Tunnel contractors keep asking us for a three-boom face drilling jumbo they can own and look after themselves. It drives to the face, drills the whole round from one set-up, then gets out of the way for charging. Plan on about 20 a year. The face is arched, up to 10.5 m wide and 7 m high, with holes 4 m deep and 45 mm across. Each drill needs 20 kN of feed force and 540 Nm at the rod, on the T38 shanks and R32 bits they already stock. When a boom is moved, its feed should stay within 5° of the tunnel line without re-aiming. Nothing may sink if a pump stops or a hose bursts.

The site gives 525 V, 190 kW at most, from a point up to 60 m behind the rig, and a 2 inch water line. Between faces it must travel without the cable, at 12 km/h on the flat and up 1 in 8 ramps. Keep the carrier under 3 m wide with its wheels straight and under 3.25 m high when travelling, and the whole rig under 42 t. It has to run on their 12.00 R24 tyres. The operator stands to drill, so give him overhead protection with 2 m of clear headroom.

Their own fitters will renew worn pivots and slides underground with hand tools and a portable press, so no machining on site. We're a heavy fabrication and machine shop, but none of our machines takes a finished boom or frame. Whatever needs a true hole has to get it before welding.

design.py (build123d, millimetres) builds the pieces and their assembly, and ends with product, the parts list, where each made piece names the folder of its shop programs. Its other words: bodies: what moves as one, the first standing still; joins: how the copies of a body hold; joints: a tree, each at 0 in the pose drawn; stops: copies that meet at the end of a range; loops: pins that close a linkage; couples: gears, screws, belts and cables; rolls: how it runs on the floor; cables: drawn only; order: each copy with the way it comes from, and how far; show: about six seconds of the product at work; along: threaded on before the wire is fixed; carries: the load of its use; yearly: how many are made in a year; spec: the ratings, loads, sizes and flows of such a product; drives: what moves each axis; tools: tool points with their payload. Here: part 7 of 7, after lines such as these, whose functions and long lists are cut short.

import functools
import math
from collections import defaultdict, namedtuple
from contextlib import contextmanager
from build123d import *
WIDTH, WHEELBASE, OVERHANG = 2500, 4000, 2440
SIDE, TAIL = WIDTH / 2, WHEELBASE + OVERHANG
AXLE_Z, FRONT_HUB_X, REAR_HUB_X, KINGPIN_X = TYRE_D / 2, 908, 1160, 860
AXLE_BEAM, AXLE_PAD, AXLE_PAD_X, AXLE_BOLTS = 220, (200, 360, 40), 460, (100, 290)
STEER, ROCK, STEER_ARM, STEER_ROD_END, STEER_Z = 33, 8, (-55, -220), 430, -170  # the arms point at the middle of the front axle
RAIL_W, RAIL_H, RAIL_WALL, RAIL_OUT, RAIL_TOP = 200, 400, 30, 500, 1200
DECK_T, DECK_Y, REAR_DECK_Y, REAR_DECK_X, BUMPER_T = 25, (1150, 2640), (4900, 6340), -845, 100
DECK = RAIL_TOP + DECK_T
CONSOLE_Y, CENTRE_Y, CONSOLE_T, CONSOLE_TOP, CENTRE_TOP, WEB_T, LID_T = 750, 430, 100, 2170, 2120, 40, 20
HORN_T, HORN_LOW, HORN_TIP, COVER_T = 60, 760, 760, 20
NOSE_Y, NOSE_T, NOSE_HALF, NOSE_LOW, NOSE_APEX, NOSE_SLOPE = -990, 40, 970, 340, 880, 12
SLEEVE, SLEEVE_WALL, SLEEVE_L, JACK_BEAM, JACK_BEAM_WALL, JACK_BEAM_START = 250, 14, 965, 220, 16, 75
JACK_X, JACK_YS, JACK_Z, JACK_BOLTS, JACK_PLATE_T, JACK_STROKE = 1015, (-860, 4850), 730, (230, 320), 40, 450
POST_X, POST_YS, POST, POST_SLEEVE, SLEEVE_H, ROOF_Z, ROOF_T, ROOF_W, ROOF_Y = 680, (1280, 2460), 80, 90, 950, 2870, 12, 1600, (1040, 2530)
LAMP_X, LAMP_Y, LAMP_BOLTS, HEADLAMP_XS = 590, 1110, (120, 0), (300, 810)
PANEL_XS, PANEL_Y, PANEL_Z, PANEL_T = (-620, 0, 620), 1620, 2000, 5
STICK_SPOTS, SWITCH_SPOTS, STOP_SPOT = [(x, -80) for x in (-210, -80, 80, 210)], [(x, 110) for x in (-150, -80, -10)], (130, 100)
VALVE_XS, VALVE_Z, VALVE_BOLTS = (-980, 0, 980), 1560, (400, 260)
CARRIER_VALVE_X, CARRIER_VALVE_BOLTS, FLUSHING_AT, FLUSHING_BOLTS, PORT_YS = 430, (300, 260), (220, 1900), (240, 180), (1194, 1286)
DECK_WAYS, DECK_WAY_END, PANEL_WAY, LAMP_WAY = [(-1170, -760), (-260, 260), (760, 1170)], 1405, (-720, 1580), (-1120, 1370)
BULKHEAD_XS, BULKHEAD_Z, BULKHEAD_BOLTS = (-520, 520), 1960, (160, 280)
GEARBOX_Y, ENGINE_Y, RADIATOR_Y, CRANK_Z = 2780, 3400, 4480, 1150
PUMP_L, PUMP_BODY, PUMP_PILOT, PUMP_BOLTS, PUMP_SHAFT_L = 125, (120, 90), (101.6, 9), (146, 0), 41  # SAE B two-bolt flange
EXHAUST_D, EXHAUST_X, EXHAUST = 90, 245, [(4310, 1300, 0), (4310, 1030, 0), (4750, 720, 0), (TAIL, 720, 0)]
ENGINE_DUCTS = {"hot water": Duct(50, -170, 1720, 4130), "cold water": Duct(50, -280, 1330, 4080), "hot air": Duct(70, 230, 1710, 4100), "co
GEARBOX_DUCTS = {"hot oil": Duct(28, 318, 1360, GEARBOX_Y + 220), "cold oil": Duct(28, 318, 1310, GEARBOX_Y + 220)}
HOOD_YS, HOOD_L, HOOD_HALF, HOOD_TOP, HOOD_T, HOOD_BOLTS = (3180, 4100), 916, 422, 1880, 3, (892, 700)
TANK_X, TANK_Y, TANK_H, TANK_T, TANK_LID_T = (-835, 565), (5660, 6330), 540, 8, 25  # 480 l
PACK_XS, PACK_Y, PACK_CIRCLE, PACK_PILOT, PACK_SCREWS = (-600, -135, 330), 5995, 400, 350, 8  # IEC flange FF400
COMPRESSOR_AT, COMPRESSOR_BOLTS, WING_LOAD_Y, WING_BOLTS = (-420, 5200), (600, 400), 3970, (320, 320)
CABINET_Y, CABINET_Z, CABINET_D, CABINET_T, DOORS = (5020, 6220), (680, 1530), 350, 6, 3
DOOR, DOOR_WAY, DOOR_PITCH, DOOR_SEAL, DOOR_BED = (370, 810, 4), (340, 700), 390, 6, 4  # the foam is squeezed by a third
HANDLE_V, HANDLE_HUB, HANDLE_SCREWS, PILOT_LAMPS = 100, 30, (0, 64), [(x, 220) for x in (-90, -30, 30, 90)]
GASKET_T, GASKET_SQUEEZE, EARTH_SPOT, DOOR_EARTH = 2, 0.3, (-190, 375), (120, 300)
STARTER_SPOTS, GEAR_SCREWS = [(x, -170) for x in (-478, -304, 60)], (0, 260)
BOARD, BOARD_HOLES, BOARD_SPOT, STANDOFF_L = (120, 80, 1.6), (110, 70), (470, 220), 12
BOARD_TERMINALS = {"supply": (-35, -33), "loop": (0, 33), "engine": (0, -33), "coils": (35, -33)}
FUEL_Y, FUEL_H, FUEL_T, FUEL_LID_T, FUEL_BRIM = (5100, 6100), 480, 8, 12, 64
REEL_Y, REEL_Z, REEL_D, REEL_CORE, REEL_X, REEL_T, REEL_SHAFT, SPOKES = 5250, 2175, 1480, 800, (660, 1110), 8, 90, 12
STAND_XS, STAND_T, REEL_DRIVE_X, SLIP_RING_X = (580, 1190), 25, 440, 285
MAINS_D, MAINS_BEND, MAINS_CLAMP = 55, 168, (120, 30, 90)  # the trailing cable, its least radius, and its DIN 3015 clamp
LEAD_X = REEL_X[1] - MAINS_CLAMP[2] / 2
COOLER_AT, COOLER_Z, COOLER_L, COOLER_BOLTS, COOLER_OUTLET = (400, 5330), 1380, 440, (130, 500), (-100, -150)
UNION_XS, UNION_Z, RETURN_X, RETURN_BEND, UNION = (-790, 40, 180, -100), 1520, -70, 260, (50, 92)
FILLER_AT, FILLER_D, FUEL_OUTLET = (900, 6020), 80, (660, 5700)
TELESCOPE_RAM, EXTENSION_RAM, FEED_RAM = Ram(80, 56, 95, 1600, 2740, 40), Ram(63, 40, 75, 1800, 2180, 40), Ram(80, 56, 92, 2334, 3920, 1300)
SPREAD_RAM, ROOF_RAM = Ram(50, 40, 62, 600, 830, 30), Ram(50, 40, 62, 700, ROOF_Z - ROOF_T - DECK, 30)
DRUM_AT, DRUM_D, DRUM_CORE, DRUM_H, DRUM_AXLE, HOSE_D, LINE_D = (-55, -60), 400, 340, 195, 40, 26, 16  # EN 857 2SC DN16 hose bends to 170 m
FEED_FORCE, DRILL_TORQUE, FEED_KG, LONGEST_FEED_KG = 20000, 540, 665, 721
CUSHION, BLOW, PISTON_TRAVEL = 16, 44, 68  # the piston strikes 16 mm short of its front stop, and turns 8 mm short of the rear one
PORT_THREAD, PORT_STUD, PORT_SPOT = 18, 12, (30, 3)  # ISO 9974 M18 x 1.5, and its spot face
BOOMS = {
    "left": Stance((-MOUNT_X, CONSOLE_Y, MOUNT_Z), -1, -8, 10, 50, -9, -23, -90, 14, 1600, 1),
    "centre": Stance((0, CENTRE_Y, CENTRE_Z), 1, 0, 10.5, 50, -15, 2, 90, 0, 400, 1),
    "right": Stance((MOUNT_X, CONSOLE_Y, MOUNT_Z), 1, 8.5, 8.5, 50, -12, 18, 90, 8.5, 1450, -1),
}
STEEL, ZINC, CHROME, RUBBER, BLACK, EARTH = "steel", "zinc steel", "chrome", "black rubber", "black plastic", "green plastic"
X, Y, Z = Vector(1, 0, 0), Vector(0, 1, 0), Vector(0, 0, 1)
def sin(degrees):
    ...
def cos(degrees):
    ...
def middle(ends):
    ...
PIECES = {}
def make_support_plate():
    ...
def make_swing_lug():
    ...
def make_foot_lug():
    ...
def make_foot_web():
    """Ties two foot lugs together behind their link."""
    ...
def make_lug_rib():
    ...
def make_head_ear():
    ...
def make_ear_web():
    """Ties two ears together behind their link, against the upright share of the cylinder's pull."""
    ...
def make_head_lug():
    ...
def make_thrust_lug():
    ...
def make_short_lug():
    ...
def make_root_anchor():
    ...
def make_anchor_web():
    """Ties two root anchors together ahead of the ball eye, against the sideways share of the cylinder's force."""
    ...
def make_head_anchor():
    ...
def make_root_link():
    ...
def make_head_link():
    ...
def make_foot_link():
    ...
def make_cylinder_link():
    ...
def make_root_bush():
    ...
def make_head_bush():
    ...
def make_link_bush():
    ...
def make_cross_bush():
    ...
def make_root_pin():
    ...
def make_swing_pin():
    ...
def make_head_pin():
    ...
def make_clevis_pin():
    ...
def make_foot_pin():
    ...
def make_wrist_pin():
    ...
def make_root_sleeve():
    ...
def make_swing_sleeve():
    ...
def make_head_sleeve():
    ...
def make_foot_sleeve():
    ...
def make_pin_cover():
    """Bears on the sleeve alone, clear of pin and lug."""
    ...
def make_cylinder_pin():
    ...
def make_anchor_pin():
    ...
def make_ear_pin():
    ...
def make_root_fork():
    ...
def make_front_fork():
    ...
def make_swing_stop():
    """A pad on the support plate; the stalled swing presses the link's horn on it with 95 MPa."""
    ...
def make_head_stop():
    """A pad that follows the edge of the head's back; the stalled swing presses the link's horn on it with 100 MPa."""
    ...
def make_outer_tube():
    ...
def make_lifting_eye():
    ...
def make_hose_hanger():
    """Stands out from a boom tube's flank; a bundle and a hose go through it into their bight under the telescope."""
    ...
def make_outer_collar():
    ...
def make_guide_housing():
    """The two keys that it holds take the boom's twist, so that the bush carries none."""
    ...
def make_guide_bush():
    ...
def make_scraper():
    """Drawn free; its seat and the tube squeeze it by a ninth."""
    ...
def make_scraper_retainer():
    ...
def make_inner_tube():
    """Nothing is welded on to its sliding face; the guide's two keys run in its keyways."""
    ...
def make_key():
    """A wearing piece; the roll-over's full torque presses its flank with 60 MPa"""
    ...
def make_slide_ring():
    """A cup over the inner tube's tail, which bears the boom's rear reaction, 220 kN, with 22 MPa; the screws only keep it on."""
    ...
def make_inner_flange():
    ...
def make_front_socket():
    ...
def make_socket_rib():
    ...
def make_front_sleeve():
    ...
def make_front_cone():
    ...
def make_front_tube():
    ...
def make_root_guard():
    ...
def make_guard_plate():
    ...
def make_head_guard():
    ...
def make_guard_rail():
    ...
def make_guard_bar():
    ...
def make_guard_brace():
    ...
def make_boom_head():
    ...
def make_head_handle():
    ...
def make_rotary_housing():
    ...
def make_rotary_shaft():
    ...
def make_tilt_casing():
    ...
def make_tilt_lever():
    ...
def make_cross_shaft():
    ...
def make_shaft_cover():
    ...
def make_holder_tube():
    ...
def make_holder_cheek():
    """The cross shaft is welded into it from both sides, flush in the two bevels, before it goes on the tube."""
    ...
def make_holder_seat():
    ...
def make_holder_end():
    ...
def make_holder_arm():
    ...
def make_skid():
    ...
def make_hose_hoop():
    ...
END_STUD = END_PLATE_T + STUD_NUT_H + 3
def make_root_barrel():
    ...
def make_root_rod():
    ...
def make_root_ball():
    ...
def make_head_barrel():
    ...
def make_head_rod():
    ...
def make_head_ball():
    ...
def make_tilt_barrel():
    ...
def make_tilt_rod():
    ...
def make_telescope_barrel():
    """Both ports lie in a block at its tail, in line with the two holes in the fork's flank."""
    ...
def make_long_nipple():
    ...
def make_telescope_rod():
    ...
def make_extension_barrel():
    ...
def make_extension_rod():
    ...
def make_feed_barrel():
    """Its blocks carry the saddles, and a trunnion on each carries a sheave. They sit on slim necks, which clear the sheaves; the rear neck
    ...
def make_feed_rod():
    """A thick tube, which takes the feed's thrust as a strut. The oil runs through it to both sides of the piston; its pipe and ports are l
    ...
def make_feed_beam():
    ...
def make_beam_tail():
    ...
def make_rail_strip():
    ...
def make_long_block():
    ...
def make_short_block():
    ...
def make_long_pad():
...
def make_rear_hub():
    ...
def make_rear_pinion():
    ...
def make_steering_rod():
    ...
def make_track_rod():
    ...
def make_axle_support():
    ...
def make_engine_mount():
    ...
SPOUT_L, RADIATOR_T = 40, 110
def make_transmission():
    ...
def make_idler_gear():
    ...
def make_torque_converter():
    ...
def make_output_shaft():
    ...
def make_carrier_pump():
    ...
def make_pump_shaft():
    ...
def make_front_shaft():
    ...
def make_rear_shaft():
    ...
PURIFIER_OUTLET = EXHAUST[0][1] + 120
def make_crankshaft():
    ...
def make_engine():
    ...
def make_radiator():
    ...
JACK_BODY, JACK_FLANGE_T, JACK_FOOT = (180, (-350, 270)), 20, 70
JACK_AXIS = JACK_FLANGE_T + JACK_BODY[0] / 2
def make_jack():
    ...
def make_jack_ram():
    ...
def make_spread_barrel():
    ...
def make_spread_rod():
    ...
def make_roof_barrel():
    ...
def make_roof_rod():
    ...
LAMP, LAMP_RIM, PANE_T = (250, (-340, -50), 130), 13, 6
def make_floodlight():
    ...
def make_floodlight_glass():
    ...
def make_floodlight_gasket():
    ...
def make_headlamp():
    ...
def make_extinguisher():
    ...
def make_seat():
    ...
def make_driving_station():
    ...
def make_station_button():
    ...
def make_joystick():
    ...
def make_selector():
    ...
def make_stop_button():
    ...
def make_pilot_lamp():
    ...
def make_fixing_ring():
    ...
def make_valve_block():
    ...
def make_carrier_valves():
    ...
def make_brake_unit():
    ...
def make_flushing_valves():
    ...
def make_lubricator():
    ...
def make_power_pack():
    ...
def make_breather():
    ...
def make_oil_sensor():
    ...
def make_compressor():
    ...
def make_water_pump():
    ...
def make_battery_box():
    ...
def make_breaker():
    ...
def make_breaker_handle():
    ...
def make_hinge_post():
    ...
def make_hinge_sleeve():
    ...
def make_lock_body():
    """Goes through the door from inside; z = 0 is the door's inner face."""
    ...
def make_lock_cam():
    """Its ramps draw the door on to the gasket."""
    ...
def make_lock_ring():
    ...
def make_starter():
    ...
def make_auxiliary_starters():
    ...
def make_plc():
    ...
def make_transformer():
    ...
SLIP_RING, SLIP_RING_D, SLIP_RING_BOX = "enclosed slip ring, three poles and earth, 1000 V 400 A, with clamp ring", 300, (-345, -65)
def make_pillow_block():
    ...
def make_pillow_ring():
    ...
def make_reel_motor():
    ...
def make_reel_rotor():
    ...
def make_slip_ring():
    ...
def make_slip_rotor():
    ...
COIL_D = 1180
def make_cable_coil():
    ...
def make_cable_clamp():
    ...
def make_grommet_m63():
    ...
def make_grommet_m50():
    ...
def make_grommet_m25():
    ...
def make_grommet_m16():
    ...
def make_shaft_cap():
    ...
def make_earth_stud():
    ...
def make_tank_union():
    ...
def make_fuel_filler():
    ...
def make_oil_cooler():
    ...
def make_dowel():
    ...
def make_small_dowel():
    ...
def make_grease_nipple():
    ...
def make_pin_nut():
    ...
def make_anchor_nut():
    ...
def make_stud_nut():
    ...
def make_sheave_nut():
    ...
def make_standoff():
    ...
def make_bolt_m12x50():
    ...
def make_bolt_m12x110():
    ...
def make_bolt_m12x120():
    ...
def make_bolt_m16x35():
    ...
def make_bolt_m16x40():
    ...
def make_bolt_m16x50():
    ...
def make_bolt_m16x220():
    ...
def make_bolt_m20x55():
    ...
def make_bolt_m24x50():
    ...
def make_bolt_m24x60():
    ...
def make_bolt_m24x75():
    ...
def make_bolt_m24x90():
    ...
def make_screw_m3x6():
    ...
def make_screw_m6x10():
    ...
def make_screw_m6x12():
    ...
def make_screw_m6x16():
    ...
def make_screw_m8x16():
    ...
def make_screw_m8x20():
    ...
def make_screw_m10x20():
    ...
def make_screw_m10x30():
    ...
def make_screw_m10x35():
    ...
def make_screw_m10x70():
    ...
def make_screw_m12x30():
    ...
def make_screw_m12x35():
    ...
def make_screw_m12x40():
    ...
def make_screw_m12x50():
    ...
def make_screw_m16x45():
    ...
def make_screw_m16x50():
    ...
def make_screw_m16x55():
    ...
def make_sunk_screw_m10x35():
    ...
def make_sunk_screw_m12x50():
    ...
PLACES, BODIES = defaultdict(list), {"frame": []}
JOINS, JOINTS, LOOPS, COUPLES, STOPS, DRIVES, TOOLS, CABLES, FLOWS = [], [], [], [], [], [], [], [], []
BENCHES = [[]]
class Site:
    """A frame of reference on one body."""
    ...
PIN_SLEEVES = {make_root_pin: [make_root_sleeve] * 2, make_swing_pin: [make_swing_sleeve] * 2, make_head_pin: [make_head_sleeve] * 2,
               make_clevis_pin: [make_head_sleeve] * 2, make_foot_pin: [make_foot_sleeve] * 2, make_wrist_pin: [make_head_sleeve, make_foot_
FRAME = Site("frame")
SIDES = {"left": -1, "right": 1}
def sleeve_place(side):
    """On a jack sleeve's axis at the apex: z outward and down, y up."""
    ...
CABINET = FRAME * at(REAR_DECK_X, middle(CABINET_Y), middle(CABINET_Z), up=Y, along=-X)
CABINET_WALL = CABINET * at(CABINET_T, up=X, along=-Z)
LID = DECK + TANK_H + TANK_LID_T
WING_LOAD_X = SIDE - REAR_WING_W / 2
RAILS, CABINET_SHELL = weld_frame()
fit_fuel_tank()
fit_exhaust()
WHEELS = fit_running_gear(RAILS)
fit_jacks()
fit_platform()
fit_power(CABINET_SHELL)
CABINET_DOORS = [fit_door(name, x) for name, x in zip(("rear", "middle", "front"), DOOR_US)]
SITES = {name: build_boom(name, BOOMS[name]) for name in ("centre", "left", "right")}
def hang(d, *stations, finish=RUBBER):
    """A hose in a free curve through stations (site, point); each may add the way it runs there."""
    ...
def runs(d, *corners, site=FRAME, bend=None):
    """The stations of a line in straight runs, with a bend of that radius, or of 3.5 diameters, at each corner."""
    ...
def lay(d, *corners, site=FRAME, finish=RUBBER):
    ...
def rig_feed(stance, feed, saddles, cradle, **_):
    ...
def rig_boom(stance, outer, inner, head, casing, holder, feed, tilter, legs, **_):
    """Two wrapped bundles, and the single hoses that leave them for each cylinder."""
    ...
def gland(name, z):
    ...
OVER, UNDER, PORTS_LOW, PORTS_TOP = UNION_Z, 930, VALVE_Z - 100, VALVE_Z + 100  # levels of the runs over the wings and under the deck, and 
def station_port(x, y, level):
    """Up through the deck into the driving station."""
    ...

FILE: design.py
def wire_carrier():
    upper, lower = 1410, 1050  # tops of the two rows of switchgear
    hang(MAINS_D, (FRAME, (middle(REEL_X), REEL_Y, REEL_Z + COIL_D / 2 + 16), Y), (FRAME, (middle(REEL_X), 6000, 2350)), (FRAME, (middle(REEL_X), TAIL + 90, 1300)),
         (FRAME, (middle(REEL_X), TAIL + 140, 400)), (FRAME, (middle(REEL_X), TAIL + 500, 28), Y))
    # Its inner end goes through the core, the clamp and the shaft's slot, and along the bore to the slip ring
    reel, centre = Site("reel", Pos(0, REEL_Y, REEL_Z)), Vector(0, MAINS_BEND, MAINS_BEND + MAINS_CLAMP[1])
    outward = [centre.normalized().rotate(Axis.X, (180 - centre.get_angle(Y)) * k / 3) for k in range(4)]
    hang(MAINS_D, *[(reel, X * LEAD_X + centre + way * MAINS_BEND, X.cross(way)) for way in outward],
         *[(reel, (LEAD_X - MAINS_BEND * (1 - cos(angle)), 0, MAINS_BEND * (1 - sin(angle))), (-sin(angle), 0, -cos(angle))) for angle in (0, 45, 90)],
         (reel, (SLIP_RING_X + SLIP_RING_BOX[1] - 40, 0, 0), -X))
    ring_end = SLIP_RING_X + 45  # the earth ring is bonded to the shaft
    lay(6, (ring_end, 0, REEL_SHAFT / 2 + 7), (ring_end + 11, 0, REEL_SHAFT / 2 + 1), site=reel, finish=EARTH)
    x = SLIP_RING_X + middle(SLIP_RING_BOX)
    lay(44, (x, REEL_Y, REEL_Z + SLIP_RING_D / 2), (x, REEL_Y, 2600), gland("mains", 2600), gland("mains", upper))
    for k, x in enumerate(PACK_XS):
        gx, gy, _ = gland(f"pack {k}", 0)
        lay(36, (gx + 12, gy, lower), (gx, gy, lower + 80), (gx, gy, 2500), (x, PACK_Y - 270, 2500), (x, PACK_Y - 270, LID + 561))
    x, y, _ = gland("compressor", 0)
    lay(16, (x, y, upper), (x, y, 1700), (x + 55, y - 190, 1700), (x + 55, COMPRESSOR_AT[1], 1750), (COMPRESSOR_AT[0] - 270, COMPRESSOR_AT[1], 1750))
    x, y, _ = gland("water", 0)
    lay(16, (x, y, upper), (x, y, 1640), (x - 80, y - 110, 1980), (x - 80, 4500, 2000), (-WING_LOAD_X, 4300, 2000), (-WING_LOAD_X, WING_LOAD_Y + 125, 2000))
    lay(8, gland("sensor", upper), gland("sensor", 1860), (x + 55, 5450, 1860), (x + 55, 6350, 1860), (TANK_FITTINGS["sensor"][0], 6350, 1940), (*TANK_FITTINGS["sensor"], 1940), (*TANK_FITTINGS["sensor"], LID + 70))
    lay(16, gland("battery", upper), gland("battery", 1640), (-780, 5560, 1700), (200, 5560, 1700), (200, 4680, 1620), (WING_LOAD_X, 4500, 1620), (WING_LOAD_X, WING_LOAD_Y + 135, 1620))
    lay(16, (WING_LOAD_X - 260, 3990, 1600), (300 - 38, 3990, 1600))

    def forward(name, x, height):
        """From the cabinet along the left wing, and down under the deck."""
        y = gland(name, 0)[1]
        return [gland(name, height), (x - 490, y - 100, height), (x - 490, 4920, height), (x, 4600, OVER + 70), (x, 3150, OVER + 70), (x - 150, 2900, UNDER)]

    def terminal(name, lead):
        """From the stop board out to the gland's line."""
        u, v = BOARD_TERMINALS[name]
        z = middle(CABINET_Z) + BOARD_SPOT[1] + v
        return [(REAR_DECK_X - CABINET_T - STANDOFF_L - BOARD[2], middle(CABINET_Y) + BOARD_SPOT[0] - u, z), gland(lead, z)]
    panel, (px, py) = PANEL_Z - 45, PANEL_WAY
    lay(16, gland("panels", upper), *forward("panels", -470, 1740), (px + 10, py, UNDER), (px + 10, py, 1750), (PANEL_XS[0] + STICK_SPOTS[1][0], PANEL_Y + STICK_SPOTS[1][1], panel))
    lay(16, gland("valves", upper), *forward("valves", -490, 1780), (-860, PORT_YS[1], UNDER), (-860, PORT_YS[1], PORTS_LOW))
    lay(16, gland("station", upper), *forward("station", -510, 1820), *station_port(-50, 80, UNDER))
    # The stop loop goes through the three panels to the driving station; the board's second output goes to the fuel valve and the parking brake valve
    stops = [(x + STOP_SPOT[0], PANEL_Y + STOP_SPOT[1]) for x in PANEL_XS]
    lay(8, *terminal("loop", "stop"), *forward("stop", -525, 1860), (px - 10, py + 8, UNDER), (px - 10, py + 8, 1400), (px, stops[0][1], 1600), (*stops[0], 1800), (*stops[0], panel))
    for a, b in zip(stops, stops[1:]):
        lay(8, (*a, panel), (*a, 1850), (*b, 1850), (*b, panel))
    lay(8, (*stops[-1], panel), (*stops[-1], 1835), (px - 20, stops[0][1], 1835), (px - 10, py - 8, 1400), (px - 10, py - 8, 980), *station_port(-50, -85, 980))
    slot = HOOD_YS[1] + 110
    lay(8, *terminal("engine", "engine"), *forward("engine", -462, 1890)[:4], (-462, slot, OVER + 70), (-140, slot, OVER + 70))
    lay(8, *terminal("engine", "brake"), *forward("brake", -535, 1920), *station_port(-50, 50, UNDER))
    for v, y, end in ((20, HOOD_YS[1] + 220, [(-140, HOOD_YS[1] + 220, 1560)]), (-5, HOOD_YS[0] - 220, [(-60, HOOD_YS[0] - 220, z) for z in (1560, CRANK_Z + 250)])):  # engine and gearbox
        lay(12, *station_port(-50, v, 975)[::-1], (-540, 2700, 975), (-540, 2780, 1560), (-480, y, 1560), *end)
    for a, b in zip(PANEL_XS, PANEL_XS[1:]):
        (u, v), (w, _) = STICK_SPOTS[-1], STICK_SPOTS[0]
        lay(14, (a + u, PANEL_Y + v, panel), (a + u, PANEL_Y + v, 1850), (b + w, PANEL_Y + v, 1850), (b + w, PANEL_Y + v, panel))
    controls = [*SWITCH_SPOTS[::-1], *STICK_SPOTS]
    for x in PANEL_XS:
        for a, b in zip(controls, controls[1:]):
            lay(6, (*a, 0), (*a, -30), (*b, -30), (*b, 0), site=FRAME * Pos(x, PANEL_Y, panel))
    for side in (-1, 1):
        x = side * (FLUSHING_AT[0] - 70)
        lay(8, (x, PORT_YS[0], PORTS_TOP), (x, PORT_YS[0], FLUSHING_AT[1] - 60))
        for k, lamp in enumerate((FRAME * sleeve_place(side)).point(0, SLEEVE / 2 + 70, u) + Y * 40 for u in HEADLAMP_XS):
            x, along, z = side * (1120 + 20 * k), side * (RAIL_OUT + HORN_T + 12), UNDER + 30 + 12 * k
            lay(8, (x, PORT_YS[1], PORTS_LOW), (x, PORT_YS[1], z), (x, 1100, z), (along, 900, z), (along, -800, z), lamp + Y * 110, lamp)
    roof, lamp, rest = Site("roof"), ROOF_Z - 200, CONSOLE_TOP + 25
    hang(16, *runs(16, gland("lamps", lower), *forward("lamps", -548, 1950), (-1120, 2400, 860), (*LAMP_WAY, 860), (*LAMP_WAY, rest)), (FRAME, (-1030, 1330, rest + 110)), (FRAME, (-860, 1200, rest), X - Y / 2),
         (FRAME, (-420, 1130, rest), X), (roof, (-170, 1130, rest + 220)), (roof, (LAMP[0] / 2 - LAMP_X, LAMP_Y, lamp - 40), -X))
    lay(12, (LAMP[0] / 2 - LAMP_X, LAMP_Y, lamp), (-400, LAMP_Y, lamp), (-400, LAMP_Y, lamp + 175), (400, LAMP_Y, lamp + 175), (400, LAMP_Y, lamp), (LAMP_X - LAMP[0] / 2, LAMP_Y, lamp), site=roof)


def wire_cabinet():
    def inside(d, *corners, then=(), finish=RUBBER):
        hang(d, *runs(d, *[(-u, v, w) for u, v, w in corners], site=CABINET_WALL), *then, finish=finish)
    # 525 V: from the breaker through the three starters, and through the auxiliary starters to the transformer
    inside(44, (30, 75, 85), (30, -55, 85))
    for (a, _), (b, v) in zip(STARTER_SPOTS, STARTER_SPOTS[1:]):
        for d, rise in ((44, 60), (8, -40)):
            inside(d, (a + 80, v + rise, 100), (b - 80, v + rise, 100))
    inside(16, (90, 190, 60), (230, 190, 60))
    inside(12, (320, 75, 60), (320, -55, 60))
    # 24 V: to PLC and stop board; each coil lies between the board's output and one of the PLC's
    inside(8, (260, -55, 40), (260, 10, 40), (-270, 10, 40), (-270, 75, 40))
    supply, coils = ((BOARD_SPOT[0] - u, BOARD_SPOT[1] + v) for u, v in (BOARD_TERMINALS["supply"], BOARD_TERMINALS["coils"]))
    inside(6, (supply[0], -55, 45), (*supply, 45), (*supply, STANDOFF_L + BOARD[2]))
    inside(6, (*coils, STANDOFF_L + BOARD[2]), (*coils, 135), (coils[0], 30, 135), (110, 30, 135), (110, -55, 135))
    inside(6, (*coils, STANDOFF_L + BOARD[2]), (*coils, 45), (360, coils[1], 45))
    inside(8, (-520, 75, 60), (-520, -55, 60))
    inside(8, (-260, 305, 30), (-260, 345, 30), (245, 345, 30), (245, 305, 30))
    # Earth to the wall and to each door, and the pilot lamps' lead; those to the doors hang in a loop
    (u, v), front = EARTH_SPOT, CABINET_D - 70
    inside(12, (-60, 305, 12), (-60, v, 12), (u + 5, v, 12), finish=EARTH)
    for door, x in zip(CABINET_DOORS, DOOR_US):
        inside(6, (u, v, 22), (u, v, front), (-x, v, front), (-x, DOOR_EARTH[1], front), finish=EARTH,
               then=[(CABINET_WALL, (x + 60, 130, front)), (door, (DOOR_EARTH[0], DOOR_EARTH[1] - 50, -65), Y), (door, (*DOOR_EARTH, DOOR_BED - 22), Z)])
    door, tail = CABINET_DOORS[1], DOOR_BED + DOOR[2] - 45
    inside(6, (-240, 250, 60), (-150, 250, 60), (-150, 250, 160), then=[(CABINET_WALL, (140, 60, 220)), (door, (95, 170, -85), Y), (door, (*PILOT_LAMPS[-1], tail), Z)])
    for a, b in zip(PILOT_LAMPS, PILOT_LAMPS[1:]):
        lay(6, (*a, tail), (*a, tail - 25), (*b, tail - 25), (*b, tail), site=door)

def pipe_booms():
    # Oil: each pack to its valve block; the return runs from block to block, and through filter and cooler into the tank
    inner, outer, (near, far), aisle = TANK_Y[0] + UNION[1] / 2, TANK_Y[0] - UNION[1] / 2, PORT_YS, 1365
    for pack, start, x, up, valve in zip(PACK_XS, UNION_XS, (-620, 465, 528), (-980, 890, 980), VALVE_XS):
        way = Vector(start - pack, (inner - PACK_Y) / 2).normalized()
        hang(38, (FRAME, tuple(Vector(pack, PACK_Y, OVER) + way * 110), way), (FRAME, (start, inner, OVER), -Y))
        turn = [(up, near, UNDER)] if valve else [(up, aisle, UNDER), (up, aisle, 1281), (540, aisle, 1281), (0, near, 1281)]
        lay(50, (start, outer, OVER), (start, 4950, OVER), (x, 4640, OVER), (x, 3200, OVER), (up, 2850, UNDER), *turn, (valve, near, PORTS_LOW))
    flanks = sorted(x + side * (bolts[0] / 2 - 20) for x, z, bolts in WALL_UNITS if z == VALVE_Z for side in (-1, 1))
    for a, b in zip(flanks[1::2], flanks[2::2]):
        for d, z in ((50, VALVE_Z), (14, VALVE_Z + 70)):  # with the valves' cable
            lay(d, (a, near, z), (b, near, z))
    x, y = COOLER_AT
    lay(60, (1070, near, PORTS_LOW), (1070, near, UNDER), (1070, 2850, UNDER), (595, 3200, OVER), (595, 4660, OVER), (x, 4900, COOLER_Z), (x, y - COOLER_L / 2, COOLER_Z))
    outlet = Vector(x, y, COOLER_Z) + Vector(COOLER_OUTLET)
    hang(60, *runs(60, outlet, (RETURN_X, outlet.Y, COOLER_Z), (RETURN_X, outer, COOLER_Z), bend=RETURN_BEND))
    # Flushing water goes through the oil cooler and its pump to the flushing valves, and the air to the lubricator
    y, (fx, fz), wing = y - COOLER_L / 2 + 50, FLUSHING_AT, WING_TOP + 75
    lay(40, (x, y, DECK + 50), (x, 4900, DECK + 50), (-WING_LOAD_X, 4900, DECK + 50), (-WING_LOAD_X, 4620, wing), (-WING_LOAD_X, WING_LOAD_Y + 165, wing))
    lay(40, (-WING_LOAD_X, WING_LOAD_Y - 165, wing), (-WING_LOAD_X, 3250, wing), (-1020, 2850, 860), (-1020, aisle, 860), (-1020, aisle, 2110), (-560, aisle, 2110), (-fx, 1240, 2110), (-fx, 1240, fz + 60))
    lay(22, (COMPRESSOR_AT[0] - 260, COMPRESSOR_AT[1], DECK + 720), (-760, COMPRESSOR_AT[1], DECK + 720), (-1100, 4600, 1500), (-1100, 3250, 1500), (-1070, 2850, 860),
        (-1070, aisle, 860), (-1070, aisle, 2150), (-500, aisle, 2150), (fx, 1240, 2150), (fx, 1240, fz + 60))
    # Oil to each of the six bundles, and water and oiled air to one bundle of each boom
    bulkhead = CONSOLE_Y - LID_T / 2
    for side in (-1, 1):
        x = side * BULKHEAD_XS[1]
        for port, z in zip((830, 880, 40), (BULKHEAD_Z + z for z in BUNDLE_ZS)):
            lay(22, (side * port, near, PORTS_TOP), (side * port, near, z), (x, near, z), (x, bulkhead, z))
    for k, (side, row) in enumerate(((-1, 0), (1, 2), (1, 0))):
        for d, unit, turn in ((22, -fx, aisle - 12), (12, fx, aisle + 25)):
            start, end = (unit + 60 * (k - 1), fz + 30 * (k % 2) - 25), (side * BULKHEAD_XS[1], BULKHEAD_Z + BUNDLE_ZS[row] + math.copysign(24, unit))
            lay(d, *[(u, y, w) for (u, w), y in ((start, DECK_Y[0] + 120), (start, turn), (end, turn), (end, bulkhead))])


def pipe_carrier():
    """The diesel's pump serves steering and brakes first, and then jacks, roof and reel."""
    (near, far), x, y = PORT_YS, UNION_XS[-1], GEARBOX_Y - 90
    lay(38, (middle(PACK_XS), TANK_Y[0] + 185, DECK + 60), (x, TANK_Y[0] + 185, OVER), (x, TANK_Y[0] + UNION[1] / 2, OVER))
    lay(38, (x, TANK_Y[0] - UNION[1] / 2, OVER), (x, 4950, OVER), (-570, 4640, OVER), (-570, y, OVER), (0, y, OVER), (0, y, CRANK_Z + PUMP_BODY[1] / 2))
    lay(22, (0, y, CRANK_Z - PUMP_BODY[1] / 2), (0, y, 825), (-170, far, 825), (-170, far, 1340), (-340, far, 1340), (-340, far, PORTS_LOW))
    lay(22, (-340, far, PORTS_TOP), (-340, far, 1760), (340, far, 1760), (340, far, PORTS_TOP))
    for k in range(2):  # steering, and brakes
        x, way, z = -520 + 60 * k, -785 - 25 * k, 1300 + 25 * k
        lay(LINE_D, (x, near, PORTS_LOW), (x, near, z), (way, near, z), (way, near, 900), *station_port(10 - 30 * k, -80, 900))
    axle = Site("rear axle", Pos(0, WHEELBASE, AXLE_Z))
    hang(LINE_D, *runs(LINE_D, *station_port(10, 80, 720)[::-1], (-250, 3200, 620)), (axle, (-200, -480, STEER_Z)), (axle, (-150, STEER_ARM[1] - 60, STEER_Z), Y))
    hang(LINE_D, *runs(LINE_D, *station_port(-20, 80, 700)[::-1], (-290, 3300, 620)), (axle, (-290, -380, -130)), (axle, (-290, -90, 0), Y))
    lay(LINE_D, *station_port(10, 0, 700)[::-1], (-300, 900, 700), (-300, 400, AXLE_Z), (-300, AXLE_BEAM / 2, AXLE_Z))

    def section(side, k, level):
        """From a section of the carrier's valves, down through the deck on that side."""
        x, way, z = 530 - 50 * k, side * (775 + 18 * k), 1325 + 18 * k
        row, lane = (near, near) if side > 0 else (far, 1392)
        return [(x, row, PORTS_LOW), (x, row, z), *[(x - 130, lane, z)] * (side < 0), (way, lane, z), (way, lane, level)]
    for name, side in SIDES.items():
        jack, top, along, beam = side * (JACK_X + JACK_AXIS), JACK_Z + JACK_BODY[1][1], side * (RAIL_OUT + HORN_T + 12), Site(f"{name} jack beam")
        lay(LINE_D, *section(side, 0, 830), (side * 1145, 2000, 830), (side * 1145, 2950, 830), (side * 1200, 3250, OVER), (side * 1200, JACK_YS[1] - 30, OVER), (jack, JACK_YS[1], top))
        spread = beam * sleeve_place(side)
        ends = ([(beam, (jack, JACK_YS[0], top), -Z)],
                [(spread, (0, 190, JACK_BEAM_END + 150)), (spread, (0, 0, JACK_BEAM_END + 70), -Z), (spread, (0, 0, SPREAD_SEAT + SPREAD_RAM.closed + END_STUD), -Z)])
        for k, end in enumerate(ends):  # front jack, and jack beam
            z, y = UNDER - 25 * k, JACK_YS[0] - 25 * k
            hang(LINE_D, *runs(LINE_D, *section(side, 1 + k, z), (along, 950, z), (along, y + 120, z), (along + side * 100, y + 50, 1020)), (FRAME, (side * 800, y, 1400)),
                 (beam, (jack - side * (40 - 60 * k), y - 60 * k, 1360)), *end)
        post = (side * POST_X, middle(POST_YS))
        lay(LINE_D, *section(side, 3, 970), (*post, 970), (*post, DECK - 58))
    x = REEL_DRIVE_X
    lay(LINE_D, *section(1, 4, 880), (800, 2850, 880), (x, 3200, OVER + 50), (x, 5500, OVER + 50), (x, 5500, REEL_Z), (x, REEL_Y + 98, REEL_Z))

    # Diesel fuel, from the tank's floor to the engine
    x, y = FUEL_OUTLET
    lay(LINE_D, (x, y, RAIL_TOP - FUEL_H + 20), (x, y, RAIL_TOP - PORT_STUD))
    lay(LINE_D, (x, y, RAIL_TOP + NIPPLE_L), (x, y, DECK + 90), (x, 5615, DECK + 150), (525, 5615, DECK + 150), (525, 5200, DECK + 12), (525, 4980, DECK + 12), (-120, 4980, DECK + 12),
        (-120, 4660, DECK + 12), (-120, 4660, 1080), (-120, ENGINE_Y + 960, 1080))


def pipe_engine():
    """Coolant, charge air and converter oil to the radiator and back, and a steel bellows from the purifier to the exhaust pipe."""
    for d, x, z, start in (ENGINE_DUCTS | GEARBOX_DUCTS).values():
        lay(d, (x, start, z), (x, RADIATOR_Y - RADIATOR_T / 2 - SPOUT_L, z))
    y, z, _ = EXHAUST[0]
    lay(EXHAUST_D, (EXHAUST_X, y, PURIFIER_OUTLET), (EXHAUST_X, y, z), finish=STEEL)


for boom, sites in SITES.items():
    rig_feed(BOOMS[boom], **sites)
    rig_boom(BOOMS[boom], **sites)
wire_carrier()
wire_cabinet()
pipe_booms()
pipe_carrier()
pipe_engine()


def copies(make):
    return [place * make() for place in PLACES[make]]


def aim(boom, **targets):
    """Moves of a boom's joints from its stance to these values."""
    return {f"{boom} {'feed tilt' if axis == 'tilt' else axis.replace('_', ' ')}": value - getattr(BOOMS[boom], axis) for axis, value in targets.items()}


def parallel(boom, swing, lift):
    """The head mirrors the root, so that the feed points along the tunnel."""
    return aim(boom, swing=swing, lift=lift, head_swing=-swing, head_tilt=-lift, tilt=2)


def all_booms(**moves):
    return {f"{boom} {axis.replace('_', ' ')}": value for boom in BOOMS for axis, value in moves.items()}


FOOT_CLEAR = JACK_Z + JACK_BODY[1][0] - JACK_FOOT
SHOW = [
    {"move": {"roll": 600, "reel": -60}, "seconds": 0.7},
    {"move": {"roof": ROOF_RAM.stroke, **{f"{side} jack beam": SPREAD_RAM.stroke for side in SIDES}, **{f"rear {side} jack": FOOT_CLEAR for side in SIDES},
              **{f"front {side} jack": math.floor(FOOT_CLEAR - SPREAD_RAM.stroke * sin(NOSE_SLOPE)) for side in SIDES}}, "seconds": 0.7},
    {"move": parallel("left", -24, 2) | parallel("centre", 0, 32) | parallel("right", 22, 18), "seconds": 1.4},
    {"move": aim("left", telescope=1200, roll=0) | aim("centre", telescope=1500, roll=45) | aim("right", telescope=1400, roll=20), "seconds": 1.1},
    {"move": aim("left", extension=1700) | aim("centre", extension=1500) | aim("right", extension=1700), "seconds": 0.6},
    {"move": all_booms(drill_travel=2 * FEED_RAM.stroke, rotation=1440, percussion=-CUSHION - BLOW), "seconds": 2, "steady": True},
    {"move": all_booms(drill_travel=0, rotation=1800, percussion=0), "seconds": 0.8},
]

if __name__ == "__main__":
    assembly = Compound(children=[
        *copies(make_support_plate),  # Support plate
        *copies(make_swing_lug),  # Swing lug
        *copies(make_foot_lug),  # Foot lug
        *copies(make_foot_web),  # Foot web
        *copies(make_lug_rib),  # Lug rib
        *copies(make_head_ear),  # Head ear
        *copies(make_ear_web),  # Ear web
        *copies(make_head_lug),  # Head lug
        *copies(make_thrust_lug),  # Thrust lug
        *copies(make_short_lug),  # Short lug
        *copies(make_root_anchor),  # Root anchor
        *copies(make_anchor_web),  # Anchor web
        *copies(make_head_anchor),  # Head anchor
        *copies(make_root_link),  # Root link
        *copies(make_head_link),  # Head link
        *copies(make_foot_link),  # Foot link
        *copies(make_cylinder_link),  # Cylinder link
        *copies(make_root_bush),  # Root bush
        *copies(make_head_bush),  # Head bush
        *copies(make_link_bush),  # Link bush
        *copies(make_cross_bush),  # Cross bush
        *copies(make_root_pin),  # Root pin
        *copies(make_swing_pin),  # Swing pin
        *copies(make_head_pin),  # Head pin
        *copies(make_clevis_pin),  # Clevis pin
        *copies(make_foot_pin),  # Foot pin
        *copies(make_wrist_pin),  # Wrist pin
        *copies(make_root_sleeve),  # Root sleeve
        *copies(make_swing_sleeve),  # Swing sleeve
        *copies(make_head_sleeve),  # Head sleeve
        *copies(make_foot_sleeve),  # Foot sleeve
        *copies(make_pin_cover),  # Pin cover
        *copies(make_cylinder_pin),  # Cylinder pin
        *copies(make_anchor_pin),  # Anchor pin
        *copies(make_ear_pin),  # Ear pin
        *copies(make_root_fork),  # Root fork
        *copies(make_front_fork),  # Front fork
        *copies(make_swing_stop),  # Swing stop
        *copies(make_head_stop),  # Head stop
        *copies(make_outer_tube),  # Outer tube
        *copies(make_lifting_eye),  # Lifting eye
        *copies(make_hose_hanger),  # Hose hanger
        *copies(make_outer_collar),  # Outer collar
        *copies(make_guide_housing),  # Guide housing
        *copies(make_guide_bush),  # Guide bush
        *copies(make_scraper),  # Scraper
        *copies(make_scraper_retainer),  # Scraper retainer
        *copies(make_inner_tube),  # Inner tube
        *copies(make_key),  # Key
        *copies(make_slide_ring),  # Slide ring
        *copies(make_inner_flange),  # Inner flange
        *copies(make_front_socket),  # Front socket
        *copies(make_socket_rib),  # Socket rib
        *copies(make_front_sleeve),  # Front sleeve
        *copies(make_front_cone),  # Front cone
        *copies(make_front_tube),  # Front tube
        *copies(make_root_guard),  # Root guard
        *copies(make_guard_plate),  # Guard plate
        *copies(make_head_guard),  # Head guard
        *copies(make_guard_rail),  # Guard rail
        *copies(make_guard_bar),  # Guard bar
        *copies(make_guard_brace),  # Guard brace
        *copies(make_boom_head),  # Boom head
        *copies(make_head_handle),  # Head handle
        *copies(make_rotary_housing),  # Rotary housing
        *copies(make_rotary_shaft),  # Rotary shaft
        *copies(make_tilt_casing),  # Tilt casing
        *copies(make_tilt_lever),  # Tilt lever
        *copies(make_cross_shaft),  # Cross shaft
        *copies(make_shaft_cover),  # Shaft cover
        *copies(make_holder_tube),  # Holder tube
        *copies(make_holder_cheek),  # Holder cheek
        *copies(make_holder_seat),  # Holder seat
        *copies(make_holder_end),  # Holder end
        *copies(make_holder_arm),  # Holder arm
        *copies(make_skid),  # Skid
        *copies(make_hose_hoop),  # Hose hoop
        *copies(make_root_barrel),  # Root barrel
        *copies(make_root_rod),  # Root rod
        *copies(make_root_ball),  # Root ball
        *copies(make_head_barrel),  # Head barrel
        *copies(make_head_rod),  # Head rod
        *copies(make_head_ball),  # Head ball
        *copies(make_tilt_barrel),  # Tilt barrel
        *copies(make_tilt_rod),  # Tilt rod
        *copies(make_telescope_barrel),  # Telescope barrel
        *copies(make_long_nipple),  # Long nipple
        *copies(make_telescope_rod),  # Telescope rod
        *copies(make_extension_barrel),  # Extension barrel
        *copies(make_extension_rod),  # Extension rod
        *copies(make_feed_barrel),  # Feed barrel
        *copies(make_feed_rod),  # Feed rod
        *copies(make_feed_beam),  # Feed beam
        *copies(make_beam_tail),  # Beam tail
        *copies(make_rail_strip),  # Rail strip
        *copies(make_long_block),  # Long block
        *copies(make_short_block),  # Short block
        *copies(make_long_pad),  # Long pad
        *copies(make_short_pad),  # Short pad
        *copies(make_rear_plate),  # Rear plate
        *copies(make_front_plate),  # Front plate
        *copies(make_middle_guide),  # Middle guide
        *copies(make_rod_bush),  # Rod bush
        *copies(make_middle_bush),  # Middle bush
        *copies(make_nose_pad),  # Nose pad
        *copies(make_centre_pad),  # Centre pad
        *copies(make_cradle),  # Cradle
        *copies(make_rope_anchor),  # Rope anchor
        *copies(make_rope_terminal),  # Rope terminal
        *copies(make_rope_tensioner),  # Rope tensioner
        *copies(make_nut_m12),  # Nut m12
        *copies(make_drum_saddle),  # Drum saddle
        *copies(make_guide_saddle),  # Guide saddle
        *copies(make_hose_drum),  # Hose drum
        *copies(make_drum_flange),  # Drum flange
        *copies(make_drum_bush),  # Drum bush
        *copies(make_drum_axle),  # Drum axle
        *copies(make_sheave),  # Sheave
        *copies(make_sheave_bearing),  # Sheave bearing
        *copies(make_bracket_foot),  # Bracket foot
        *copies(make_bracket_face),  # Bracket face
        *copies(make_bracket_rib),  # Bracket rib
        *copies(make_manifold_foot),  # Manifold foot
        *copies(make_hose_manifold),  # Hose manifold
        *copies(make_back_head),  # Back head
        *copies(make_drill_cylinder),  # Drill cylinder
        *copies(make_intermediate_body),  # Intermediate body
        *copies(make_gear_housing),  # Gear housing
        *copies(make_gear_cover),  # Gear cover
        *copies(make_front_head),  # Front head
        *copies(make_flushing_head),  # Flushing head
        *copies(make_piston_guide),  # Piston guide
        *copies(make_rear_guide),  # Rear guide
        *copies(make_impact_piston),  # Impact piston
        *copies(make_valve_plunger),  # Valve plunger
        *copies(make_valve_guide),  # Valve guide
        *copies(make_damper_piston),  # Damper piston
        *copies(make_rotation_bush),  # Rotation bush
        *copies(make_stop_ring),  # Stop ring
        *copies(make_chuck_gear),  # Chuck gear
        *copies(make_pinion),  # Pinion
        *copies(make_drive_shaft),  # Drive shaft
        *copies(make_rotation_motor),  # Rotation motor
        *copies(make_rotation_rotor),  # Rotation rotor
        *copies(make_bearing_cup),  # Bearing cup
        *copies(make_bearing_cone),  # Bearing cone
        *copies(make_needle_bearing),  # Needle bearing
        *copies(make_bearing_shim),  # Bearing shim
        *copies(make_cup_seal),  # Cup seal
        *copies(make_rear_seal),  # Rear seal
        *copies(make_gallery_seal),  # Gallery seal
        *copies(make_valve_seal),  # Valve seal
        *copies(make_damper_seal),  # Damper seal
        *copies(make_collar_seal),  # Collar seal
        *copies(make_accumulator),  # Accumulator
        *copies(make_hose_nipple),  # Hose nipple
        *copies(make_nipple_seal),  # Nipple seal
        *copies(make_oil_nipple),  # Oil nipple
        *copies(make_screw_plug),  # Screw plug
        *copies(make_socket_plug),  # Socket plug
        *copies(make_side_bolt),  # Side bolt
        *copies(make_shank),  # Shank
        *copies(make_coupling),  # Coupling
        *copies(make_drill_rod),  # Drill rod
        *copies(make_drill_bit),  # Drill bit
        *copies(make_left_rail),  # Left rail
        *copies(make_right_rail),  # Right rail
        *copies(make_cross_member),  # Cross member
        *copies(make_belly_plate),  # Belly plate
        *copies(make_frame_horn),  # Frame horn
        *copies(make_nose_cover),  # Nose cover
        *copies(make_axle_pad),  # Axle pad
        *copies(make_axle_bridge),  # Axle bridge
        *copies(make_console_face),  # Console face
        *copies(make_console_back),  # Console back
        *copies(make_console_web),  # Console web
        *copies(make_console_lid),  # Console lid
        *copies(make_hose_shield),  # Hose shield
        *copies(make_shield_hatch),  # Shield hatch
        *copies(make_centre_face),  # Centre face
        *copies(make_centre_web),  # Centre web
        *copies(make_hose_bulkhead),  # Hose bulkhead
        *copies(make_nose_plate),  # Nose plate
        *copies(make_jack_sleeve),  # Jack sleeve
        *copies(make_sleeve_floor),  # Sleeve floor
        *copies(make_jack_beam),  # Jack beam
        *copies(make_beam_floor),  # Beam floor
        *copies(make_front_jack_plate),  # Front jack plate
        *copies(make_rear_jack_plate),  # Rear jack plate
        *copies(make_outrigger),  # Outrigger
        *copies(make_apex_ring),  # Apex ring
        *copies(make_sleeve_cap),  # Sleeve cap
        *copies(make_jack_stop),  # Jack stop
        *copies(make_deck_bearer),  # Deck bearer
        *copies(make_deck),  # Deck
        *copies(make_rear_deck),  # Rear deck
        *copies(make_bumper),  # Bumper
        *copies(make_rear_guard),  # Rear guard
        *copies(make_front_wing),  # Front wing
        *copies(make_wing_skirt),  # Wing skirt
        *copies(make_wing_stay),  # Wing stay
        *copies(make_side_panel),  # Side panel
        *copies(make_rear_wing),  # Rear wing
        *copies(make_wing_web),  # Wing web
        *copies(make_ladder_stile),  # Ladder stile
        *copies(make_ladder_rung),  # Ladder rung
        *copies(make_handrail),  # Handrail
        *copies(make_post_sleeve),  # Post sleeve
        *copies(make_roof_post),  # Roof post
        *copies(make_roof),  # Roof
        *copies(make_roof_beam),  # Roof beam
        *copies(make_panel_top),  # Panel top
        *copies(make_panel_skirt),  # Panel skirt
        *copies(make_panel_post),  # Panel post
        *copies(make_engine_hood),  # Engine hood
        *copies(make_firewall),  # Firewall
        *copies(make_exhaust_pipe),  # Exhaust pipe
        *copies(make_exhaust_hanger),  # Exhaust hanger
        *copies(make_tank_shell),  # Tank shell
        *copies(make_tank_cover),  # Tank cover
        *copies(make_cover_gasket),  # Cover gasket
        *copies(make_tank_end),  # Tank end
        *copies(make_tank_lid),  # Tank lid
        *copies(make_fuel_shell),  # Fuel shell
        *copies(make_fuel_lid),  # Fuel lid
        *copies(make_fuel_end),  # Fuel end
        *copies(make_cabinet_shell),  # Cabinet shell
        *copies(make_cabinet_end),  # Cabinet end
        *copies(make_cabinet_front),  # Cabinet front
        *copies(make_cabinet_door),  # Cabinet door
        *copies(make_switch_door),  # Switch door
        *copies(make_lamp_visor),  # Lamp visor
        *copies(make_door_gasket),  # Door gasket
        *copies(make_pack_gasket),  # Pack gasket
        *copies(make_reel_flange),  # Reel flange
        *copies(make_reel_core),  # Reel core
        *copies(make_reel_shaft),  # Reel shaft
        *copies(make_reel_stand),  # Reel stand
        *copies(make_inner_shelf),  # Inner shelf
        *copies(make_outer_shelf),  # Outer shelf
        *copies(make_stop_board),  # Stop board
        *copies(make_tyre),  # Tyre
        *copies(make_rim),  # Rim
        *copies(make_front_axle),  # Front axle
        *copies(make_front_hub),  # Front hub
        *copies(make_front_pinion),  # Front pinion
        *copies(make_rear_axle),  # Rear axle
        *copies(make_left_knuckle),  # Left knuckle
        *copies(make_right_knuckle),  # Right knuckle
        *copies(make_rear_hub),  # Rear hub
        *copies(make_rear_pinion),  # Rear pinion
        *copies(make_steering_rod),  # Steering rod
        *copies(make_track_rod),  # Track rod
        *copies(make_axle_support),  # Axle support
        *copies(make_engine_mount),  # Engine mount
        *copies(make_transmission),  # Transmission
        *copies(make_idler_gear),  # Idler gear
        *copies(make_torque_converter),  # Torque converter
        *copies(make_output_shaft),  # Output shaft
        *copies(make_carrier_pump),  # Carrier pump
        *copies(make_pump_shaft),  # Pump shaft
        *copies(make_front_shaft),  # Front shaft
        *copies(make_rear_shaft),  # Rear shaft
        *copies(make_crankshaft),  # Crankshaft
        *copies(make_engine),  # Engine
        *copies(make_radiator),  # Radiator
        *copies(make_jack),  # Jack
        *copies(make_jack_ram),  # Jack ram
        *copies(make_spread_barrel),  # Spread barrel
        *copies(make_spread_rod),  # Spread rod
        *copies(make_roof_barrel),  # Roof barrel
        *copies(make_roof_rod),  # Roof rod
        *copies(make_floodlight),  # Floodlight
        *copies(make_floodlight_glass),  # Floodlight glass
        *copies(make_floodlight_gasket),  # Floodlight gasket
        *copies(make_headlamp),  # Headlamp
        *copies(make_extinguisher),  # Extinguisher
        *copies(make_seat),  # Seat
        *copies(make_driving_station),  # Driving station
        *copies(make_station_button),  # Station button
        *copies(make_joystick),  # Joystick
        *copies(make_selector),  # Selector
        *copies(make_stop_button),  # Stop button
        *copies(make_pilot_lamp),  # Pilot lamp
        *copies(make_fixing_ring),  # Fixing ring
        *copies(make_valve_block),  # Valve block

        *copies(make_carrier_valves),  # Carrier valves
        *copies(make_brake_unit),  # Brake unit
        *copies(make_flushing_valves),  # Flushing valves
        *copies(make_lubricator),  # Lubricator
        *copies(make_power_pack),  # Power pack
        *copies(make_breather),  # Breather
        *copies(make_oil_sensor),  # Oil sensor
        *copies(make_compressor),  # Compressor
        *copies(make_water_pump),  # Water pump
        *copies(make_battery_box),  # Battery box
        *copies(make_breaker),  # Breaker
        *copies(make_breaker_handle),  # Breaker handle
        *copies(make_hinge_post),  # Hinge post
        *copies(make_hinge_sleeve),  # Hinge sleeve
        *copies(make_lock_body),  # Lock body
        *copies(make_lock_cam),  # Lock cam
        *copies(make_lock_ring),  # Lock ring
        *copies(make_starter),  # Starter
        *copies(make_auxiliary_starters),  # Auxiliary starters
        *copies(make_plc),  # Plc
        *copies(make_transformer),  # Transformer
        *copies(make_pillow_block),  # Pillow block
        *copies(make_pillow_ring),  # Pillow ring
        *copies(make_reel_motor),  # Reel motor
        *copies(make_reel_rotor),  # Reel rotor
        *copies(make_slip_ring),  # Slip ring
        *copies(make_slip_rotor),  # Slip rotor
        *copies(make_cable_coil),  # Cable coil
        *copies(make_cable_clamp),  # Cable clamp
        *copies(make_grommet_m63),  # Grommet m63
        *copies(make_grommet_m50),  # Grommet m50
        *copies(make_grommet_m25),  # Grommet m25
        *copies(make_grommet_m16),  # Grommet m16
        *copies(make_shaft_cap),  # Shaft cap
        *copies(make_earth_stud),  # Earth stud
        *copies(make_tank_union),  # Tank union
        *copies(make_fuel_filler),  # Fuel filler
        *copies(make_oil_cooler),  # Oil cooler
        *copies(make_dowel),  # Dowel
        *copies(make_small_dowel),  # Small dowel
        *copies(make_grease_nipple),  # Grease nipple
        *copies(make_pin_nut),  # Pin nut
        *copies(make_anchor_nut),  # Anchor nut
        *copies(make_stud_nut),  # Stud nut
        *copies(make_sheave_nut),  # Sheave nut
        *copies(make_standoff),  # Standoff
        *copies(make_bolt_m12x50),  # Bolt m12x50
        *copies(make_bolt_m12x110),  # Bolt m12x110
        *copies(make_bolt_m12x120),  # Bolt m12x120
        *copies(make_bolt_m16x35),  # Bolt m16x35
        *copies(make_bolt_m16x40),  # Bolt m16x40
        *copies(make_bolt_m16x50),  # Bolt m16x50
        *copies(make_bolt_m16x220),  # Bolt m16x220
        *copies(make_bolt_m20x55),  # Bolt m20x55
        *copies(make_bolt_m24x50),  # Bolt m24x50
        *copies(make_bolt_m24x60),  # Bolt m24x60
        *copies(make_bolt_m24x75),  # Bolt m24x75
        *copies(make_bolt_m24x90),  # Bolt m24x90
        *copies(make_screw_m3x6),  # Screw m3x6
        *copies(make_screw_m6x10),  # Screw m6x10
        *copies(make_screw_m6x12),  # Screw m6x12
        *copies(make_screw_m6x16),  # Screw m6x16
        *copies(make_screw_m8x16),  # Screw m8x16
        *copies(make_screw_m8x20),  # Screw m8x20
        *copies(make_screw_m10x20),  # Screw m10x20
        *copies(make_screw_m10x30),  # Screw m10x30
        *copies(make_screw_m10x35),  # Screw m10x35
        *copies(make_screw_m10x70),  # Screw m10x70
        *copies(make_screw_m12x30),  # Screw m12x30
        *copies(make_screw_m12x35),  # Screw m12x35
        *copies(make_screw_m12x40),  # Screw m12x40
        *copies(make_screw_m12x50),  # Screw m12x50
        *copies(make_screw_m16x45),  # Screw m16x45
        *copies(make_screw_m16x50),  # Screw m16x50
        *copies(make_screw_m16x55),  # Screw m16x55
        *copies(make_sunk_screw_m10x35),  # Sunk screw m10x35
        *copies(make_sunk_screw_m12x50),  # Sunk screw m12x50
    ])

product = {
    "name": "Three-boom tunnel drilling jumbo",
    "yearly": 20,

    "pieces": PIECES,
    "bodies": BODIES,
    "joins": JOINS,
    "joints": JOINTS,
    "loops": LOOPS,
    "couples": COUPLES,
    "stops": STOPS,
    "drives": DRIVES,
    "tools": TOOLS,
    "rolls": {"along": [0, -1, 0], "wheels": WHEELS, "driven_by": "front left wheel"},
    # 525 V, 260 A: trailing cable (55 mm, 185 mm2), 400 A slip ring, 44 mm cable, breaker set to 280 A. From it three starters, each with
    #   its own breaker, feed the 55 kW packs, 75 A each (36 mm cables); the auxiliary starters feed compressor, 11 A, and water pump,
    #   16 A (16 mm cables), and fuse the transformer, 8 A. The breaker's handle locks the middle door.
    #   The earth core goes to a stud on the cabinet, which is welded to the frame, and on to a stud on each door.
    # 230 V, 13 A: transformer to the two floodlights (16 mm cable).
    # 24 V, 40 A: transformer and batteries (16 mm cable) to PLC, stop board, driving station, engine starter and tramming lamps (8 mm).
    #   The PLC reads the joysticks and selectors (16 mm cable), the driving station (16 mm) and the oil sensor (8 mm). It drives all valve
    #   blocks and the lubricator (16 mm), all five starters (8 mm) and the pilot lamps. The station works engine and gearbox (12 mm).
    #   The four stop buttons lie in series (8 mm cable) with the stop board's relays. These cut the coils of all five starters, 2 A (6 mm),
    #   and the diesel's fuel valve and the valve that holds the spring-applied parking brake off, 1.5 A (8 mm).
    # Oil, 250 bar: each pack feeds one valve block (50 mm hose), and 11 of its sections the boom's cylinders, rotary unit and rock drill
    #   through two bundles; the oil returns through filter and cooler (60 mm).
    # Oil, 200 bar: the diesel's gear pump (22 mm hose) feeds the brake unit, and that the station's steering unit and brake valves, which
    #   have lines to the steering cylinder and to both axles; the rest goes to the 8 sections for jacks, jack beams, roof and reel (16 mm).
    #   Load-holding valves lock every cylinder when the pumps stop. There are no joint encoders: swings end on stop pads, and the
    #   other axes at their cylinders' ends.
    # Diesel: coolant (50 mm hoses), charge air (70 mm) and converter oil (28 mm) go to the radiator and back; the exhaust leaves at the tail.
    # Water, 14 bar, and air, 6 bar: pump (40 mm) and compressor (22 mm) to the flushing valves and the lubricator, and on to each drill.
    "cables": CABLES,
    "order": BENCHES[0],
    "show": SHOW,
    "carries": [{"on": ["Deck-1"], "newtons": 3000}, {"on": ["Seat-1"], "newtons": 1200}],
    "spec": {
        "grams": 37_000_000,
        "volts": 525,
        "watts": 190_000,
        "flows": FLOWS,
        "loads": [{"joint": f"{boom} drill travel", "newtons": FEED_FORCE} for boom in BOOMS] + [{"joint": f"{boom} rotation", "newton_metres": DRILL_TORQUE} for boom in BOOMS],
    },
}
